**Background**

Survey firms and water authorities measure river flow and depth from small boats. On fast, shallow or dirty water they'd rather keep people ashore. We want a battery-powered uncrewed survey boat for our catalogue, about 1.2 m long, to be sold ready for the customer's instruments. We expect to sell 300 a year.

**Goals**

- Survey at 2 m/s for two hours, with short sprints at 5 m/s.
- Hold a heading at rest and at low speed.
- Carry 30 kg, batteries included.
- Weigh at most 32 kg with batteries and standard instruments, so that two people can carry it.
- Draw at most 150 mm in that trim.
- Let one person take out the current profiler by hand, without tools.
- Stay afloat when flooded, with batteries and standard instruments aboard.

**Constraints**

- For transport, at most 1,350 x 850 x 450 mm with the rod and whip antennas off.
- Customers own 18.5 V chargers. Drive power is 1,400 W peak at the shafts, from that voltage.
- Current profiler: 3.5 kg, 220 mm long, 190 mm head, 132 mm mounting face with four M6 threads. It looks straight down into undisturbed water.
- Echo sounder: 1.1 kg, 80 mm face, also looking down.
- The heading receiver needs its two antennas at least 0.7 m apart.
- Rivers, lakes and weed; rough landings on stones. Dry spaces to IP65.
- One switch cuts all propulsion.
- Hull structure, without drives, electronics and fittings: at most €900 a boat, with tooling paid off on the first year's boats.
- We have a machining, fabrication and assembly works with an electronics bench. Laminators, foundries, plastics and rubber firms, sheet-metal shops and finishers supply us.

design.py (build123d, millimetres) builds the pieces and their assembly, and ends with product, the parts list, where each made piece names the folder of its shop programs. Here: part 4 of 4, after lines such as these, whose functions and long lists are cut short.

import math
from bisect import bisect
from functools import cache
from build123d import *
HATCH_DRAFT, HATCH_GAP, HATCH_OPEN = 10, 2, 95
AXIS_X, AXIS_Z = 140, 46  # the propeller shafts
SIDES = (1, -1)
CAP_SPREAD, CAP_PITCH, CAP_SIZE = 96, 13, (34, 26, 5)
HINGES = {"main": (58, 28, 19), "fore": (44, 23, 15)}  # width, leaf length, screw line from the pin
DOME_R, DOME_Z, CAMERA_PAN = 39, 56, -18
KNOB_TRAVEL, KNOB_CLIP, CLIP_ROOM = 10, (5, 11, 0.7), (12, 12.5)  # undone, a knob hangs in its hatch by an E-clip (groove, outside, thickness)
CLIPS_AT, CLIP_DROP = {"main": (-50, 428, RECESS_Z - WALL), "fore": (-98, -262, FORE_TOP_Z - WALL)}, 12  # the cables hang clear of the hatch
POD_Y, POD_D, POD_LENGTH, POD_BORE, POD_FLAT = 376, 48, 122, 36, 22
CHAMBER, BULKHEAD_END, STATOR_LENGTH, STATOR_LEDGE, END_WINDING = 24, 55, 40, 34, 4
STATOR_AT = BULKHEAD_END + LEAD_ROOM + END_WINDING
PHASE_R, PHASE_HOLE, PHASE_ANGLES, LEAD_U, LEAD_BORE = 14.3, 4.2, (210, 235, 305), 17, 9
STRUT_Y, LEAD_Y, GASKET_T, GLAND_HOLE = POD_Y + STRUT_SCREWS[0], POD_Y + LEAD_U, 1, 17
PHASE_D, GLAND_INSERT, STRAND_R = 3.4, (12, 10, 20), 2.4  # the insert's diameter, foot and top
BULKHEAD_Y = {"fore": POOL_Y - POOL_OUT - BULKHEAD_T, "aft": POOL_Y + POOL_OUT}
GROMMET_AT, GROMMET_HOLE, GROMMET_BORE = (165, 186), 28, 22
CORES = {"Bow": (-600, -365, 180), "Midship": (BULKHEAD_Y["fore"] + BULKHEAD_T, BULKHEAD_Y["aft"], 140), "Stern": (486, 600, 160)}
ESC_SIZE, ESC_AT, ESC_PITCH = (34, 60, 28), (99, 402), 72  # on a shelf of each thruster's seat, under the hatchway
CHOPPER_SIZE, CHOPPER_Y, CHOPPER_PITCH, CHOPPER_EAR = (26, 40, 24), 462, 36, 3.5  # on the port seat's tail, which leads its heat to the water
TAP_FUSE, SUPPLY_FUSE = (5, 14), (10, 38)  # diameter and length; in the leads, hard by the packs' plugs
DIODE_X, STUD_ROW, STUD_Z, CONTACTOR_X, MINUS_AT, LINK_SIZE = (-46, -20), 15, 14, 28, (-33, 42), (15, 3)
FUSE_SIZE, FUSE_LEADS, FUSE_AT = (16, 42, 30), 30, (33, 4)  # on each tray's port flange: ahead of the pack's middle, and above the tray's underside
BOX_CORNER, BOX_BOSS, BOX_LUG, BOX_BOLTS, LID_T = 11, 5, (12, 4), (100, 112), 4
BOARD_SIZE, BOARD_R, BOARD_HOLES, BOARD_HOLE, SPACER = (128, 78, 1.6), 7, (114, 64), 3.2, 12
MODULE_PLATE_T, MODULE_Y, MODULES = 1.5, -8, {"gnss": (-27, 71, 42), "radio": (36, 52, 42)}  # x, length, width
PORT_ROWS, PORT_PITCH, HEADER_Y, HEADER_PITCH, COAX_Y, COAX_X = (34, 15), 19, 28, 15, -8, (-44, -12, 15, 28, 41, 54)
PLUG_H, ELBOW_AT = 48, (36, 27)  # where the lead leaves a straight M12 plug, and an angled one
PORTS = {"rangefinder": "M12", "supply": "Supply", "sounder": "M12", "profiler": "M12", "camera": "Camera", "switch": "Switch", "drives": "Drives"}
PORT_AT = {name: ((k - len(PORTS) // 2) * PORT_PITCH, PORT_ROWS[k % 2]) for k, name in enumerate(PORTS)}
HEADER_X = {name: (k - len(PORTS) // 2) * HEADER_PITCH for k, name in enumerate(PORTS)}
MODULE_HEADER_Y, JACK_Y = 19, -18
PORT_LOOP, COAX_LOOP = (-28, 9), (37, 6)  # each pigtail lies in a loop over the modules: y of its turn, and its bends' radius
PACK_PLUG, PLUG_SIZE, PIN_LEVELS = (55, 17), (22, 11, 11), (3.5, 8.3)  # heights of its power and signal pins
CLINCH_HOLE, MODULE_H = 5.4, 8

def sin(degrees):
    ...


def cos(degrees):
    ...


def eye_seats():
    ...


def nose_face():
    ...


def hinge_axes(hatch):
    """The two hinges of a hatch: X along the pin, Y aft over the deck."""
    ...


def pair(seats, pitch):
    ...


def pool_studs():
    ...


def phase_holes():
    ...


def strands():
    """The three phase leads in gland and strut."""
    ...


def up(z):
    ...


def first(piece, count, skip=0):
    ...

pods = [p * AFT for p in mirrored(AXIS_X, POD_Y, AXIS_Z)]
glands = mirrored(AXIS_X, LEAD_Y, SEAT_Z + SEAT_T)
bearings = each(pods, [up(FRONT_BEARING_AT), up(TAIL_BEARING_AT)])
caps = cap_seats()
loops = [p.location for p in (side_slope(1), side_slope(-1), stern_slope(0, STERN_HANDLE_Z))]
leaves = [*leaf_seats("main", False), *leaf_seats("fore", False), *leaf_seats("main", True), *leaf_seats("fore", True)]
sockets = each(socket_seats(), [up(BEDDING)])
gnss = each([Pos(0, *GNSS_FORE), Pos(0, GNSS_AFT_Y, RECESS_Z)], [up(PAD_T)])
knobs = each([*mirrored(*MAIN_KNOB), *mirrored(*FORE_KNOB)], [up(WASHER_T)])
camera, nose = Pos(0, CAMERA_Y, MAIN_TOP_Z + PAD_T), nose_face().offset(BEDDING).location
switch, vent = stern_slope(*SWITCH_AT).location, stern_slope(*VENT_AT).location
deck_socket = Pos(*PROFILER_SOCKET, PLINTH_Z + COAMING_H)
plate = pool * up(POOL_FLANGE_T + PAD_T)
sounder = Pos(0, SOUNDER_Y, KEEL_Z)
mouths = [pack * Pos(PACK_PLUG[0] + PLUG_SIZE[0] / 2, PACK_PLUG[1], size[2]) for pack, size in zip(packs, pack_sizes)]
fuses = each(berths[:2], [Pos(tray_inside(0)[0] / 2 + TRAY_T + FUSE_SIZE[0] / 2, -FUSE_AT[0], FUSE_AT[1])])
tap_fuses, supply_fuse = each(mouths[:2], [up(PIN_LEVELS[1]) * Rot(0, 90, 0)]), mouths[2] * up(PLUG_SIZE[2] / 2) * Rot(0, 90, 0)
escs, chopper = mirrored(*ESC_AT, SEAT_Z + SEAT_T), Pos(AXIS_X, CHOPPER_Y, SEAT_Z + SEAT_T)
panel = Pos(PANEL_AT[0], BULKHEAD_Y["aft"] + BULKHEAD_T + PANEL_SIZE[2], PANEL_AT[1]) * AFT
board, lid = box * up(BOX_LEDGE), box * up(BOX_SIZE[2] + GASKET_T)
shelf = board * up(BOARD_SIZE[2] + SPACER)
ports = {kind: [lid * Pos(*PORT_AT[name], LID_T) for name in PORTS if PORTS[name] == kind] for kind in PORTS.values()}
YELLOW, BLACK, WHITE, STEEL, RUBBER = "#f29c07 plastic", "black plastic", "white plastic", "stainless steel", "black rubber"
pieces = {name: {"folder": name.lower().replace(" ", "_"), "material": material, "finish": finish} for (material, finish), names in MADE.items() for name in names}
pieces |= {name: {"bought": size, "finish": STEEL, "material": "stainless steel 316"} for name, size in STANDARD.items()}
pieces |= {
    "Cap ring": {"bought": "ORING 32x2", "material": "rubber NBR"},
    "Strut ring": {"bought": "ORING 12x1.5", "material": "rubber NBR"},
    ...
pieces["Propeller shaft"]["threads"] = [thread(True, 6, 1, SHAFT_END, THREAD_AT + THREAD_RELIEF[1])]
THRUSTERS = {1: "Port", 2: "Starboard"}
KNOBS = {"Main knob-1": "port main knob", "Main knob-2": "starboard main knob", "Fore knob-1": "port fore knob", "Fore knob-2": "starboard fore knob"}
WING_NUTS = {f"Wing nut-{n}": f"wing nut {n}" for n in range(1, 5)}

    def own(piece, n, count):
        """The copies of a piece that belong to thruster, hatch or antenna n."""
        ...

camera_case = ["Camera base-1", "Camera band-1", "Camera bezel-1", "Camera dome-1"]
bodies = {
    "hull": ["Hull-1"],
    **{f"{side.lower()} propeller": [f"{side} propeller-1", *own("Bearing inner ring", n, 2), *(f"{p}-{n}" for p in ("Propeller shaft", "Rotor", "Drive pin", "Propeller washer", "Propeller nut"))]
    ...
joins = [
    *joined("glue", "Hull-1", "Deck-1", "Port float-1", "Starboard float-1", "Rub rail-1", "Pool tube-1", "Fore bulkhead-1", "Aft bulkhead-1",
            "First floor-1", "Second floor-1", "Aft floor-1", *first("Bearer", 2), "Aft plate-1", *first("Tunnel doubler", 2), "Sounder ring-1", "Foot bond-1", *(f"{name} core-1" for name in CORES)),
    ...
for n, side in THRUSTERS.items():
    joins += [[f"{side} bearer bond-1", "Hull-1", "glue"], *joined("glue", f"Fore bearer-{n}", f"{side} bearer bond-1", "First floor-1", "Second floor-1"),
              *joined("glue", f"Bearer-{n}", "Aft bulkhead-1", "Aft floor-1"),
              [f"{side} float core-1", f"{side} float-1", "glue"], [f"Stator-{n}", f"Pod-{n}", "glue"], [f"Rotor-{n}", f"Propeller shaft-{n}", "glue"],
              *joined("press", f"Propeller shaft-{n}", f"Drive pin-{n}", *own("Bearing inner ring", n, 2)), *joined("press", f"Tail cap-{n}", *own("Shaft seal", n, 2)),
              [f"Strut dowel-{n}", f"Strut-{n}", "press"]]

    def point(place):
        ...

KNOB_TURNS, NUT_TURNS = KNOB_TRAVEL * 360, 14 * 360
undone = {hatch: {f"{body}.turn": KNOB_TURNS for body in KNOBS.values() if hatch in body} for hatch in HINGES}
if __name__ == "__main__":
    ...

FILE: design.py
    joints = [
        *({"name": f"{side.lower()} propeller", "type": "hinge", "on": "hull", "moves": f"{side.lower()} propeller", "at": point(bearings[2 * n - 1]), "axis": [0, 1, 0]} for n, side in THRUSTERS.items()),
        # The lanyard ends a hatch's swing; friction in its hinges keeps it from falling shut
        *({"name": f"{hatch} hatch", "type": "hinge", "on": "hull", "moves": f"{hatch} hatch", "at": point(hinge_axes(hatch)[0]), "axis": [-1, 0, 0], "range": [0, HATCH_OPEN],
           "after": undone[hatch], "holds_by": [f"{hatch.title()} hinge leaf-1", f"{hatch.title()} hinge base-1"]} for hatch in HINGES),
        {"name": "camera pan", "type": "hinge", "on": "main hatch", "moves": "camera turret", "at": point(camera * up(18)), "axis": [0, 0, 1], "range": [-160, 195]},
        {"name": "camera tilt", "type": "hinge", "on": "camera turret", "moves": "camera head", "at": point(camera * up(DOME_Z)), "axis": [-cos(CAMERA_PAN), -sin(CAMERA_PAN), 0], "range": [0, 90]},
        # A knob turns and slides in its hatch, led by the deck's nut. Once out of the nut it hangs by its clip, and is the grip that lifts the hatch
        *({"name": body, "type": "turn-slide", "on": f"{body.split()[1]} hatch", "moves": body, "at": point(place), "axis": [0, 0, 1], "range": {"slide": [0, KNOB_TRAVEL], "turn": [0, KNOB_TURNS]}}
          for body, place in zip(KNOBS.values(), knobs)),
        *({"name": body, "type": "screw", "on": "hull", "moves": body, "at": point(plate * place), "axis": [0, 0, 1], "pitch": 1, "range": [0, NUT_TURNS], "comes_out": True,
           "after": undone["main"] | {"main hatch": HATCH_OPEN}} for body, place in zip(WING_NUTS.values(), pool_studs())),
        {"name": "profiler", "type": "slide", "on": "hull", "moves": "profiler", "at": point(plate), "axis": [0, 0, 1], "range": [0, 280], "comes_out": True, "holds_by": "hand",
         "after": undone["main"] | {"main hatch": HATCH_OPEN} | {body: NUT_TURNS for body in WING_NUTS.values()}},
    ]

    # ---------------------------------------------------------------- Order of assembly
    ABOVE, BELOW, ASTERN, AHEAD = [0, 0, 1], [0, 0, -1], [0, 1, 0], [0, -1, 0]

    def put(names, way=None, travel=30):
        return {"put": [names] if isinstance(names, str) else names, **({"from": [*way], "travel": travel} if way else {})}

    def in_place(names, how):
        return {"put": [names] if isinstance(names, str) else names, "in_place": how}

    def along(names, places, sign=1, travel=30):
        """One step a copy, each along the Z of its place."""
        return [put(name, Plane(place).z_dir * sign, travel) for name, place in zip(names, places)]

    def group(name, steps, way, travel):
        return [{"group": name, "steps": steps}, put(f"@{name}", way, travel)]

    def strut(n):
        """It is bolted to the hull for good, before the deck goes on."""
        return group(f"{THRUSTERS[n]} strut", [put(f"Strut-{n}"), put(f"Strut dowel-{n}", BELOW, 15), put(f"Strut ring-{n}", BELOW, 15), put(f"Strut gasket-{n}", ABOVE)], BELOW, 110)

    def thruster(n):
        """Both bearings are pressed onto the shaft on the bench, by their inner rings. Its machine screws go in with threadlocker."""
        side = THRUSTERS[n]
        (inner_front, inner_aft), (outer_front, outer_aft) = own("Bearing inner ring", n, 2), own("Bearing outer ring", n, 2)
        (nose_ring, tail_ring), seals = own("Cap ring", n, 2), own("Shaft seal", n, 2)
        return [*group(f"{side} thruster", [
            put(f"Pod-{n}"), put(f"Stator-{n}", ASTERN, 70),
            *group(f"{side} rotor", [put(f"Propeller shaft-{n}"), put(f"Rotor-{n}", AHEAD, 60), put([inner_front, outer_front], AHEAD, 15), put([inner_aft, outer_aft], ASTERN, 80)], ASTERN, 80),
            *group(f"{side} tail", [put(f"Tail cap-{n}"), put(seals[0], AHEAD, 45), put(seals[1], AHEAD, 45), in_place(tail_ring, "opened")], ASTERN, 95), put(own("Tail screw", n, 4), ASTERN, 40),
            *group(f"{side} nose", [put(f"Nose cap-{n}"), in_place(nose_ring, "opened")], AHEAD, 20), put(own("Nose screw", n, 2), AHEAD, 40),
            put(f"Weed guard-{n}", ASTERN, 55), put(f"Spider-{n}", ASTERN, 55), put(own("Guard screw", n, 4), ASTERN, 60), put(f"Drive pin-{n}", [1, 0, 0], 20),
            put(f"Duct-{n}", ASTERN, 60), put(own("Duct screw", n, 4), ASTERN, 60),
            put(f"{side} propeller-1", ASTERN, 50), put(f"Propeller washer-{n}", ASTERN, 25), put(f"Propeller nut-{n}", ASTERN, 25),
            put(f"Nozzle-{n}", ASTERN), put(own("Nozzle screw", n, 4), ASTERN, 15)], BELOW, 110), put(own("Strut screw", n, 2), BELOW, 60)]

    def lanyard(title, n):
        ends = zip(own("Lanyard anchor", n, 2), own("Lanyard screw", n, 2), SIDES)
        return group(f"{title} lanyard", [put(f"{title} lanyard-1"), *(
            step for anchor, screw, way in ends for step in (put(anchor, [0, 0, -way], 10), {"put": [screw], "path": [[0, 0, 8 * way], [40, 0, 0]]}))], BELOW, 65)

    def hatch_parts(hatch, n):
        """Knobs, posts, lanyard, hinges and the GNSS antenna n of a hatch."""
        skip, seats, number = (4, leaves[4:6], 1) if hatch == "main" else (6, leaves[6:], 2)
        title = hatch.title()
        return [put(f"{title} hatch-1"), *along(first("Hinge backing", 2, skip), seats, -1, 15),
                put(own("Knob washer", number, 2), ABOVE), put(first(f"{title} knob", 2), ABOVE, 80), put(own("Knob clip", number, 2), [-1, 0, 0], 10),
                put([*first(f"{title} post", 2), f"Cable clip-{number}"], BELOW, 65), *lanyard(title, number),
                *(put([f"{title} hinge leaf-{k}", f"{title} hinge base-{k}"], ASTERN) for k in (1, 2)), put(first("Hinge screw", 4, 2 * skip), Plane(seats[0]).z_dir, 45),
                put(f"Antenna gasket-{n}", ABOVE, 45), put([f"GNSS antenna base-{n}", f"GNSS radome-{n}"], ABOVE, 45), put(own("Antenna screw", n, 4), ABOVE), put(own("Antenna nut", n, 4), BELOW, 12)]

    outward = nose_face().z_dir
    order = [
        put("Hull-1"), put("Pool tube-1", ABOVE, 230), in_place("Foot bond-1", "poured"),
        put("Sounder ring-1", ABOVE, 180), put("Sounder gasket-1", ABOVE, 180), put("Echo sounder-1", ABOVE, 180), put(first("Sounder screw", 4), BELOW, 15),
        *group("fore bulkhead", [put("Fore bulkhead-1"), put(first("Grommet", 2), AHEAD, 12)], ABOVE, 230),
        *group("aft bulkhead", [put("Aft bulkhead-1"), put(first("Grommet", 2, 2), AHEAD, 12), put("Power panel-1", ASTERN),
                                put([*first("Ideal diode", 2), "Contactor-1", "Minus post-1"], ASTERN), put(first("Panel screw", 8), ASTERN, 40),
                                put("Link bar-1", ASTERN), put(first("Terminal nut", 7), ASTERN), put(first("Terminal boot", 6), ASTERN)], ABOVE, 230),
        in_place([f"{side} bearer bond-1" for side in THRUSTERS.values()], "poured"), put([*first("Fore bearer", 2), *first("Bearer", 2), *first("Tunnel doubler", 2)], ABOVE, 180),
        put(["First floor-1", "Second floor-1", "Aft floor-1", *first("Thruster seat", 2)], ABOVE, 180), in_place([f"{name} core-1" for name in CORES], "poured"),
        put(["Fore tray-1", "Aft tray-1"], ABOVE, 180), put([*first("Tray screw", 10), *first("Pack foot", 12), *first("Fuse", 2)], ABOVE, 40),
        *group("aft plate", [put("Aft plate-1"), put(first("Clinch nut", 4), BELOW, 10)], ABOVE, 180),
        *strut(1), *strut(2), put(first("Bolt seal", 8), ABOVE), put(first("Thruster bolt", 8), ABOVE), *(put([f"Gland-{n}", f"Gland insert-{n}"], ABOVE) for n in THRUSTERS),
        put([*first("Speed controller", 2), "Brake chopper-1"], ABOVE, 90), put([*first("Plate screw", 4, 4), *first("Chopper screw", 2)], ABOVE, 40), *thruster(1), *thruster(2),
        *group("deck", [
            put("Deck-1"), put(["Pool collar-1", *first("Knob nut", 4), *first("Hinge backing", 4), *first("Socket backing", 4)], BELOW, 70),
            *along(first("Handle backing", 2), caps, -1, 15), *along(first("Handle strip", 3), loops, -1, 15),
            *along(first("Eye bolt", 2), eye_seats(), 1, 20), *along(first("Eye washer", 2), eye_seats(), -1, 15), *along(first("Eye nut", 2), eye_seats(), -1, 15),
            put(first("Antenna socket", 4), ABOVE), put(first("Socket screw", 16), ABOVE),
            *along(["Main switch-1", "Vent-1", "Deck socket-1"], [switch, vent, deck_socket], 1, 35), *along(["Switch nut-1", *first("Panel nut", 2)], [switch, vent, deck_socket], -1, 28)], ABOVE, 80),
        in_place("Collar bond-1", "poured"),
        *(step for side in THRUSTERS.values() for step in group(f"{side} float", [put(f"{side} float-1"), in_place(f"{side} float core-1", "poured")], BELOW, 40)),
        in_place(["Rub rail-1", "Coaming trim-1"], "wound"),  # like the hatches' seals, pushed on all round from a coil and butt-bonded
        *group("pool flange", [put("Pool flange-1"), put(first("Pool stud", 4), BELOW), put("Pool gasket-1", ABOVE)], ABOVE, 30),
        put("Bow handle-1", ABOVE), *along(first("Loop handle", 3), loops), *along(first("Handle cap", 8), caps, 1, 8),
        *along(first("Handle screw", 16), pair(caps, CAP_PITCH), 1, 20),
        *group("controller", [
            put("Controller housing-1"), put("Autopilot board-1", ABOVE, 60), put(first("Spacer", 4), ABOVE, 60),
            *group("modules", [put("Module plate-1"), put(["GNSS receiver-1", "Radio module-1"], ABOVE), put(first("Module screw", 4), BELOW)], ABOVE, 50),
            put(first("Module screw", 4, 4), ABOVE, 50), put("Lid gasket-1", ABOVE),
            *group("lid", [put("Controller lid-1"), put([*(name for kind, places in ports.items() for name in first(f"{kind} socket", len(places))), *first("Coaxial socket", 6)], ABOVE)], ABOVE, 80),
            put(first("Lid screw", 6), ABOVE)], ABOVE, 200),
        put(first("Plate screw", 4), ABOVE, 200),
        put(first("Drive pack", 2), ABOVE, 200), put("Electronics pack-1", ABOVE, 200), in_place(["Fore strap-1", "Aft strap-1", "Short strap-1"], "tied"),
        put(first("Tap fuse", 2), ABOVE), {"put": ["Supply fuse-1"], "path": [[0, 0, 15], [15, 0, 0], [0, 0, 60]]},
        *group("profiler", [put("Profiler plate-1"), put(first("Pool vent", 2), ABOVE), put(first("Panel nut", 2, 2), BELOW), put("Profiler gasket-1", BELOW), put("Current profiler-1", BELOW),
                            put(first("Profiler screw", 4), ABOVE)], ABOVE, 250), put(list(WING_NUTS), ABOVE),
        *group("fore hatch", [*hatch_parts("fore", 1), put("Fore frame-1", BELOW, 15), in_place("Fore seal-1", "wound"),
                              *group("rangefinder", [put("Sensor horn-1"), put(["Rangefinder-1", "Rangefinder face-1"], -outward, 25)], outward, 35)], ABOVE, 50),
        *group("main hatch", [*hatch_parts("main", 2), put("Hatch beam-1", BELOW, 65), put("Hatch frame-1", BELOW, 15), in_place("Main seal-1", "wound"),
                              put("Camera gasket-1", ABOVE), put([*camera_case, "Camera turret-1", "Camera head-1"], ABOVE), put(first("Camera screw", 3), BELOW)], ABOVE, 70),
        put(first("Hinge screw", 8), ABOVE, 18),
        *(put([f"{whip} whip plug-1", f"{whip} whip-1"], ABOVE) for whip in ("Cellular", "UHF")),
        *(put([f"{size} rod sleeve-1", f"{size} rod antenna-1"], ABOVE) for size in ("Short", "Tall")),
    ]

    # ---------------------------------------------------------------- Harness
    # Drive rail, 18.5 V 92 A peak: each 40 Ah pack through the 80 A fuse beside it and an ideal diode, so that neither feeds the other, to the insulated link bar;
    #   then the contactor, precharged through its resistor, to both speed controllers; 8 mm2 ETFE. Every live stud has a boot.
    #   Each motor, 46 A peak, has its 60 A speed controller and three 4 mm2 ETFE leads through gland and strut. No brakes, no encoders.
    #   A speed controller allows the peak for a sprint, and then holds the current to the motor's rating.
    #   The diodes let nothing back into the packs, so a brake chopper lies across the speed controllers, behind the contactor, on 4 mm2 leads. From 23 V
    #   (a full pack has 21, a speed controller bears 26) it burns up to 1.1 kW, which is all that both motors give back in a crash stop.
    # One moulded loom on the drives' port: pulses to and telemetry from both speed controllers, the contactor's coil, and each drive pack's
    #   voltage and thermistor from its plug's signal pins, the voltage through a 0.5 A fuse at the pin. The boat turns home on a low or hot pack.
    # Electronics rail, 18.5 V 1.6 A: the 15 Ah pack, a 3 A fuse at its plug, the board's own fuse, then the main switch. It feeds camera (9 W, Ethernet), sounder (5 W, RS232),
    #   profiler (3 W, RS232), rangefinder (0.5 W, RS485) and the contactor's coil (2 W), each by its own cable from an M12 socket on the controller's lid.
    # 5 V 1.4 A from the board's step-down converter: GNSS receiver with its two antennas, radio module with its four. 3.3 V 0.25 A: processor, inertial unit,
    #   and the 1 GB flash memory that logs position, soundings and profiles, 130 hours of them, whether or not there is a link.
    # Stop: the main switch drops the contactor and so cuts both drives; so does the processor, by the coil's transistor, when commands cease.
    # Power leads end in ring lugs under the terminal nuts, and the motors' in bullet plugs; neither is drawn
    RED, PORT_SIDE, STARBOARD = "red rubber", [1, 0, 0], [-1, 0, 0]
    POWER_D, SIGNAL_D, THIN_D = 5.5, 5, 2.8

    def via(at, way=None, on="hull"):
        return on, Vector(at.position if isinstance(at, Location) else at), way and Vector(way)

    def cable(d, finish, *points):
        """Where a point has no direction, the cable passes it along the line between its neighbours."""
        stops = [p if isinstance(p[0], str) else via(p) for p in points]
        ways = [way or (at - before[1]).normalized() + (after[1] - at).normalized() for before, (_, at, way), after in zip([stops[0], *stops], stops, [*stops[1:], stops[-1]])]
        return {"d": d, "finish": finish, "through": [[on, [*at], [*way.normalized()]] for (on, at, _), way in zip(stops, ways)]}

    def grommets(side, dx, dz):
        return [via((side * GROMMET_AT[0] + dx, y, GROMMET_AT[1] + dz), ASTERN) for y in (BULKHEAD_Y["fore"] - 8, BULKHEAD_Y["aft"] + 10)]

    def plug(n, pole):
        """Out of a drive pack's plug, and level to the pack's edge."""
        return [via(mouths[n] * Pos(out, 2.8 * pole, PIN_LEVELS[0]), PORT_SIDE) for out in (0, 11)]

    def tap(n):
        """Out of the fuse on a drive pack's signal pin."""
        return [via(tap_fuses[n] * up(TAP_FUSE[1] + out), PORT_SIDE) for out in (0, 2)]

    def fuse(n, end, way):
        return via(fuses[n] * Pos(0, end * FUSE_LEADS / 2, FUSE_SIZE[2]), way)

    def stud(x, y):
        """Along a stud, through its boot."""
        return [via(panel * Pos(x, y, STUD_Z + out), AHEAD) for out in (17, 11)]

    def back(stops):
        return [(on, at, way and -way) for on, at, way in (p if isinstance(p[0], str) else via(p) for p in reversed(stops))]

    def down_into(place, turn, radius):
        """A quarter circle, from level at the heading turn, down into a plug."""
        way = Vector(cos(turn), sin(turn))
        return [via(place.position - way * radius + Vector(0, 0, radius), way), via(place, BELOW)]

    def port(name, turn, radius=20):
        return down_into(lid * Pos(*PORT_AT[name], LID_T + PLUG_H), turn, radius)

    def coax(k, turn, radius=14):
        return down_into(lid * Pos(COAX_X[k], COAX_Y, LID_T + 16), turn, radius)

    def esc(n, x, end, turn, radius):
        return down_into(escs[n] * Pos(x, end * (ESC_SIZE[1] / 2 - 6), ESC_SIZE[2]), turn, radius)

    def brake(x):
        return down_into(chopper * Pos(x, 6 - CHOPPER_SIZE[1] / 2, CHOPPER_SIZE[2]), 110, 14)

    def hairpin(tail, turn, radius, rise):
        """Down from a socket's tail, out to a half turn, and back beneath itself at rise above the modules."""
        way, high, at = Vector(0, math.copysign(1, turn)), Vector(0, 0, radius), (jacks * Pos(tail.position.X, turn, rise)).position
        return [via(tail, BELOW), via(tail.position + way * radius - high, way), via(at + high * 2, way), via(at + way * radius + high, BELOW), via(at, -way)]

    def port_pigtail(name):
        (turn, radius), x, rise = PORT_LOOP, PORT_AT[name][0], THIN_D
        return cable(THIN_D, "grey rubber", *hairpin(lid * Pos(*PORT_AT[name], LID_T - 13), turn, radius, rise), via(jacks * Pos(x, COAX_Y, rise), ASTERN),
                     *down_into(jacks * Pos(HEADER_X[name], HEADER_Y, rise - radius), 90, radius), via(board * Pos(HEADER_X[name], HEADER_Y, BOARD_SIZE[2]), BELOW))

    def coax_pigtail(x):
        turn, radius = COAX_LOOP
        return cable(1.8, "copper", *hairpin(lid * Pos(x, COAX_Y, LID_T - 12), turn, radius, radius), *down_into(jacks * Pos(x, JACK_Y), 270, radius))

    def phase(n, k):
        hole, strand = phase_holes()[k], (glands[n] * strands()[k]).position
        start = escs[n] * Pos(9 * (k - 1), ESC_SIZE[1] / 2 - 6, ESC_SIZE[2])
        return cable(PHASE_D, ("blue rubber", "yellow rubber", "orange rubber")[k], via(start, ABOVE), via((start.position + strand) / 2 + Vector(0, 0, 38 + 5 * k)),
                     *(via((strand.X, strand.Y, z), BELOW) for z in (strand.Z + 28, AXIS_Z + POD_FLAT - 4)),
                     via(pods[n] * Pos(hole.X * 0.32, hole.Y * 0.5 + 9.5, LEAD_U - 3.3), Plane(pods[n]).x_dir * hole.X / 20 + Vector(0, -0.5, -1)),
                     *(via(pods[n] * Pos(hole.X, hole.Y, u), ASTERN) for u in (CHAMBER, STATOR_AT - END_WINDING)))

    def clip(hatch, side):
        return via(Vector(CLIPS_AT[hatch]) + Vector(2.6 * side, 0, -CLIP_DROP), ASTERN, f"{hatch} hatch")

    def fore_hinge(x, side):
        """Along the fore hatch through its clip, and a slack loop beside the pack."""
        return [via((x + 40, -330, 243), None, "fore hatch"), clip("fore", side), via((x, -235, 236), (0, 1, -0.6), "fore hatch"), via((x, -224, 200), (0, -1, -1)), (x, -275, 160),
                via((x - 5, -235, 125), ASTERN), (x - 30, -160, 160)]

    def main_hinge(x, side):
        """Through the main hatch's clip, and a slack loop under the after deck."""
        return [clip("main", side), via((x, 451, 263), (0, 0.3, -1), "main hatch"), via((x, 456, 232), (0, 0.3, -1)), (x + 6, 500, 200), via((x + 40, 520, 180), (1, 0, 0)), (x + 72, 490, 192)]

    diodes = [stud(x, -STUD_ROW) for x in DIODE_X]
    live, minus = stud(CONTACTOR_X + 10, STUD_ROW), stud(*MINUS_AT)
    under = [via(seat * up(-14), BELOW) for seat in sockets]
    loom, jacks = back(port("drives", 180)), shelf * up(MODULE_PLATE_T + MODULE_H)
    cables = [
        cable(POWER_D, RED, *plug(0, -1), via((98, -240, 211), (0, -0.25, -1)), fuse(0, 1, BELOW)),
        cable(POWER_D, RED, fuse(0, -1, ABOVE), (122, -296, 160), (152, -190, 176), *grommets(1, 4, -2), via((192, 258, 150), BELOW), *diodes[0]),
        cable(POWER_D, RUBBER, *plug(0, 1), via((99, -229, 211), (0.3, 0.3, -1)), (138, -165, 186), *grommets(1, -4, 3), via((168, 238, 196), ASTERN), via((176, 258, 176), (0.4, 0, -1)), *minus),
        cable(POWER_D, RED, *plug(1, -1), via((98, 305, 207), (0, -0.25, -1)), fuse(1, 1, BELOW)),
        cable(POWER_D, RED, fuse(1, -1, ABOVE), (118, 256, 152), (150, 278, 122), *diodes[1]),
        cable(POWER_D, RUBBER, *plug(1, 1), (120, 318, 214), (166, 285, 174), *minus),
        cable(POWER_D, RED, *back(live), (116, 300, 138), *esc(0, 10, -1, 90, 24)),
        cable(POWER_D, RED, *back(live), (110, 305, 148), (70, 352, 166), (-30, 356, 158), *esc(1, 10, -1, 160, 22)),
        cable(POWER_D, RUBBER, *back(minus), (150, 310, 162), *esc(0, 0, -1, 130, 32)),
        cable(POWER_D, RUBBER, *back(minus), (140, 315, 180), (70, 358, 175), (-30, 350, 168), *esc(1, 0, -1, 150, 32)),
        *(phase(n, k) for n in range(2) for k in range(3)),
        cable(PHASE_D, RED, *back(live), (130, 290, 122), (162, 385, 146), *brake(-5)),
        cable(PHASE_D, RUBBER, *back(minus), (180, 300, 150), (172, 385, 148), *brake(5)),
        cable(SIGNAL_D, RED, via(supply_fuse * up(SUPPLY_FUSE[1]), STARBOARD), (-134, -295, 177), (-150, -170, 174), *grommets(-1, -5, -3), (-155, 320, 186), (-115, 405, 194), *port("supply", 0)),
        cable(SIGNAL_D, RUBBER, via(nose * up(-28), -outward, "fore hatch"), via((-3, -432, 261), None, "fore hatch"), via((-22, -412, 243), None, "fore hatch"),
              *fore_hinge(-100, 1), *grommets(-1, 0, -6), (-160, 320, 179), (-125, 420, 188), *port("rangefinder", 0)),
        cable(SIGNAL_D, RUBBER, via(sounder * Pos(-48, 0, 38), STARBOARD), (-92, -135, 85), (-135, -135, 150), *grommets(-1, 5, -3), (-145, 320, 192), (-100, 420, 208), *port("sounder", 0, 28)),
        cable(THIN_D, RUBBER, via(gnss[0] * up(-10), BELOW, "fore hatch"), via((-16, -372, 246), None, "fore hatch"), *fore_hinge(-108, -1), *grommets(-1, 5, 3), (-125, 320, 186), (-85, 375, 176), *coax(0, 20)),
        cable(THIN_D, RUBBER, via(gnss[1] * up(-10), BELOW, "main hatch"), via((-12, 410, 274), None, "main hatch"), via((-36, 400, 277), None, "main hatch"), *main_hinge(-46, 1),
              (4, 440, 205), (-14, 402, 190), via(lid * Pos(COAX_X[1], COAX_Y, LID_T + 16), BELOW)),
        cable(THIN_D, RUBBER, under[0], (135, -122, 178), (-110, -118, 172), *grommets(-1, 0, 5), (-126, 320, 196), (-50, 372, 184), *coax(2, 20)),
        cable(THIN_D, RUBBER, under[1], (-166, -102, 189), *grommets(-1, -5, 3), (-131, 320, 201), (-46, 364, 188), *coax(3, 30, 20)),
        cable(THIN_D, RUBBER, under[2], (175, 500, 182), (115, 410, 186), *coax(5, 180)),
        cable(THIN_D, RUBBER, under[3], (-175, 500, 182), (-125, 385, 206), (-20, 356, 198), *coax(4, 50, 24)),
        cable(SIGNAL_D, RUBBER, via(plate * up(16 - GASKET_T), ABOVE, "profiler"), via((20, 58, 282), None, "profiler"), (70, 70, 274), (75, 150, 266), (40, 215, 274), via(deck_socket * Pos(ELBOW_AT[0], 0, ELBOW_AT[1]), STARBOARD)),
        cable(SIGNAL_D, RUBBER, via(deck_socket * up(-13), BELOW), (-80, 228, 208), (-112, 262, 200), (-98, 365, 214), *port("profiler", 25, 30)),
        cable(SIGNAL_D, RUBBER, via(camera * up(-8), BELOW, "main hatch"), via((-10, 305, 274), None, "main hatch"), via((-48, 380, 280), None, "main hatch"), *main_hinge(-54, -1), *port("camera", 270)),
        cable(SIGNAL_D, RUBBER, *back(port("switch", 250, 28)), (40, 505, 180), (-70, 515, 170), via(switch * up(-28), Plane(switch).z_dir)),
        cable(THIN_D, "white rubber", *loom, (105, 410, 185), via(escs[0] * Pos(-10, 6 - ESC_SIZE[1] / 2, ESC_SIZE[2]), BELOW)),
        cable(THIN_D, "white rubber", *loom, (98, 400, 198), (40, 372, 200), (-40, 380, 184), *esc(1, -10, -1, 180, 30)),
        cable(THIN_D, "white rubber", *loom, (122, 400, 190), (132, 320, 122), via(panel * Pos(CONTACTOR_X, -15, 32), AHEAD)),
        cable(THIN_D, "white rubber", *loom, (112, 400, 200), (108, 330, 228), *back(tap(1))),
        cable(THIN_D, "white rubber", *loom, (130, 400, 198), (160, 290, 196), *back([tap(0)[0], via((89, -226, 236), (0, 1, -0.4)), via((91, -214, 218), (0.2, 0.4, -1)), (114, -190, 201), (145, -165, 196), *grommets(1, 3, 5)])),
        # Pigtails inside the controller: with the lid held 80 above the rim, each can be plugged and unplugged
        *(port_pigtail(name) for name in PORTS), *(coax_pigtail(x) for x in COAX_X),
        *(cable(1.2, "grey rubber", via(shelf * Pos(x, MODULE_Y + width / 2, MODULE_PLATE_T + 4), ASTERN), via(shelf * Pos(x, MODULE_HEADER_Y, 0), BELOW),
                via(board * Pos(x, MODULE_HEADER_Y, BOARD_SIZE[2]), BELOW)) for x, _, width in MODULES.values()),
    ]

    product = {
        "name": "Uncrewed hydrographic survey boat, 1.2 m",
        "yearly": 300,
        "pieces": pieces, "bodies": bodies, "joins": joins, "joints": joints,
        "stops": [{"joint": f"{hatch} hatch", "at": 0, "between": [f"{hatch.title()} seal-1", "Deck-1"]} for hatch in HINGES]
        + [{"joint": f"{body}.slide", "at": at, "between": [f"Knob {end}-{n}", f"{copy.split()[0]} hatch-1"]}
           for n, (copy, body) in enumerate(KNOBS.items(), 1) for end, at in (("washer", 0), ("clip", KNOB_TRAVEL))],
        "couples": [{"follows": f"{body}.slide", "drive": f"{body}.turn", "ratio": KNOB_TRAVEL / KNOB_TURNS, "between": [f"Knob nut-{n}", copy]} for n, (copy, body) in enumerate(KNOBS.items(), 1)],
        "slings": [[f"{hatch.title()} lanyard-1", "hull", f"{hatch} hatch"] for hatch in HINGES],
        "drives": [*({"joint": f"{side.lower()} propeller", "by": [f"Stator-{n}", f"Rotor-{n}"], "rated": 0.45, "peak": 0.95, "speed": 7000 * 6} for n, side in THRUSTERS.items()),
                   {"joint": "camera pan", "by": ["Camera base-1", "Camera turret-1"], "rated": 0.03, "peak": 0.05, "speed": 60},
                   {"joint": "camera tilt", "by": ["Camera turret-1", "Camera head-1"], "rated": 0.02, "peak": 0.03, "speed": 50}],
        "tools": [{"on": "Profiler plate-1", "at": point(plate), "payload_kg": 30}],  # the boat's whole payload, packs included, is taken at the pool
        "balances": True,  # it floats level at 100 mm draft; ashore it settles 1.4 degrees onto its keel and ducts
        "cables": cables, "order": order,
        "show": [{"move": {"port propeller": 1440, "starboard propeller": -1440, "camera pan": 120, "camera tilt": 45}, "seconds": 2, "steady": True},
                 {"move": {"port propeller": 2160, "starboard propeller": -720, "camera pan": -70, "camera tilt": 0}, "seconds": 1.5, "steady": True},
                 {"move": undone["main"] | undone["fore"], "seconds": 0.5},
                 {"move": {"main hatch": HATCH_OPEN, "fore hatch": HATCH_OPEN}, "seconds": 1.2},
                 {"move": {body: NUT_TURNS for body in WING_NUTS.values()} | {"fore hatch": 0}, "seconds": 0.8},
                 {"move": {"profiler": 280}, "seconds": 1}],
        "spec": {"size": [750, 1200, None], "grams": 24850, "volts": 18.5, "watts": 1400, "ip": 65,
                 "loads": [{"on": "Loop handle-1", "newtons": 330, "way": ABOVE},  # half of 44.5 kg, and half as much again for a jerk
                           {"on": "Pod-1", "newtons": 130, "way": AHEAD}]},  # bollard thrust
    }
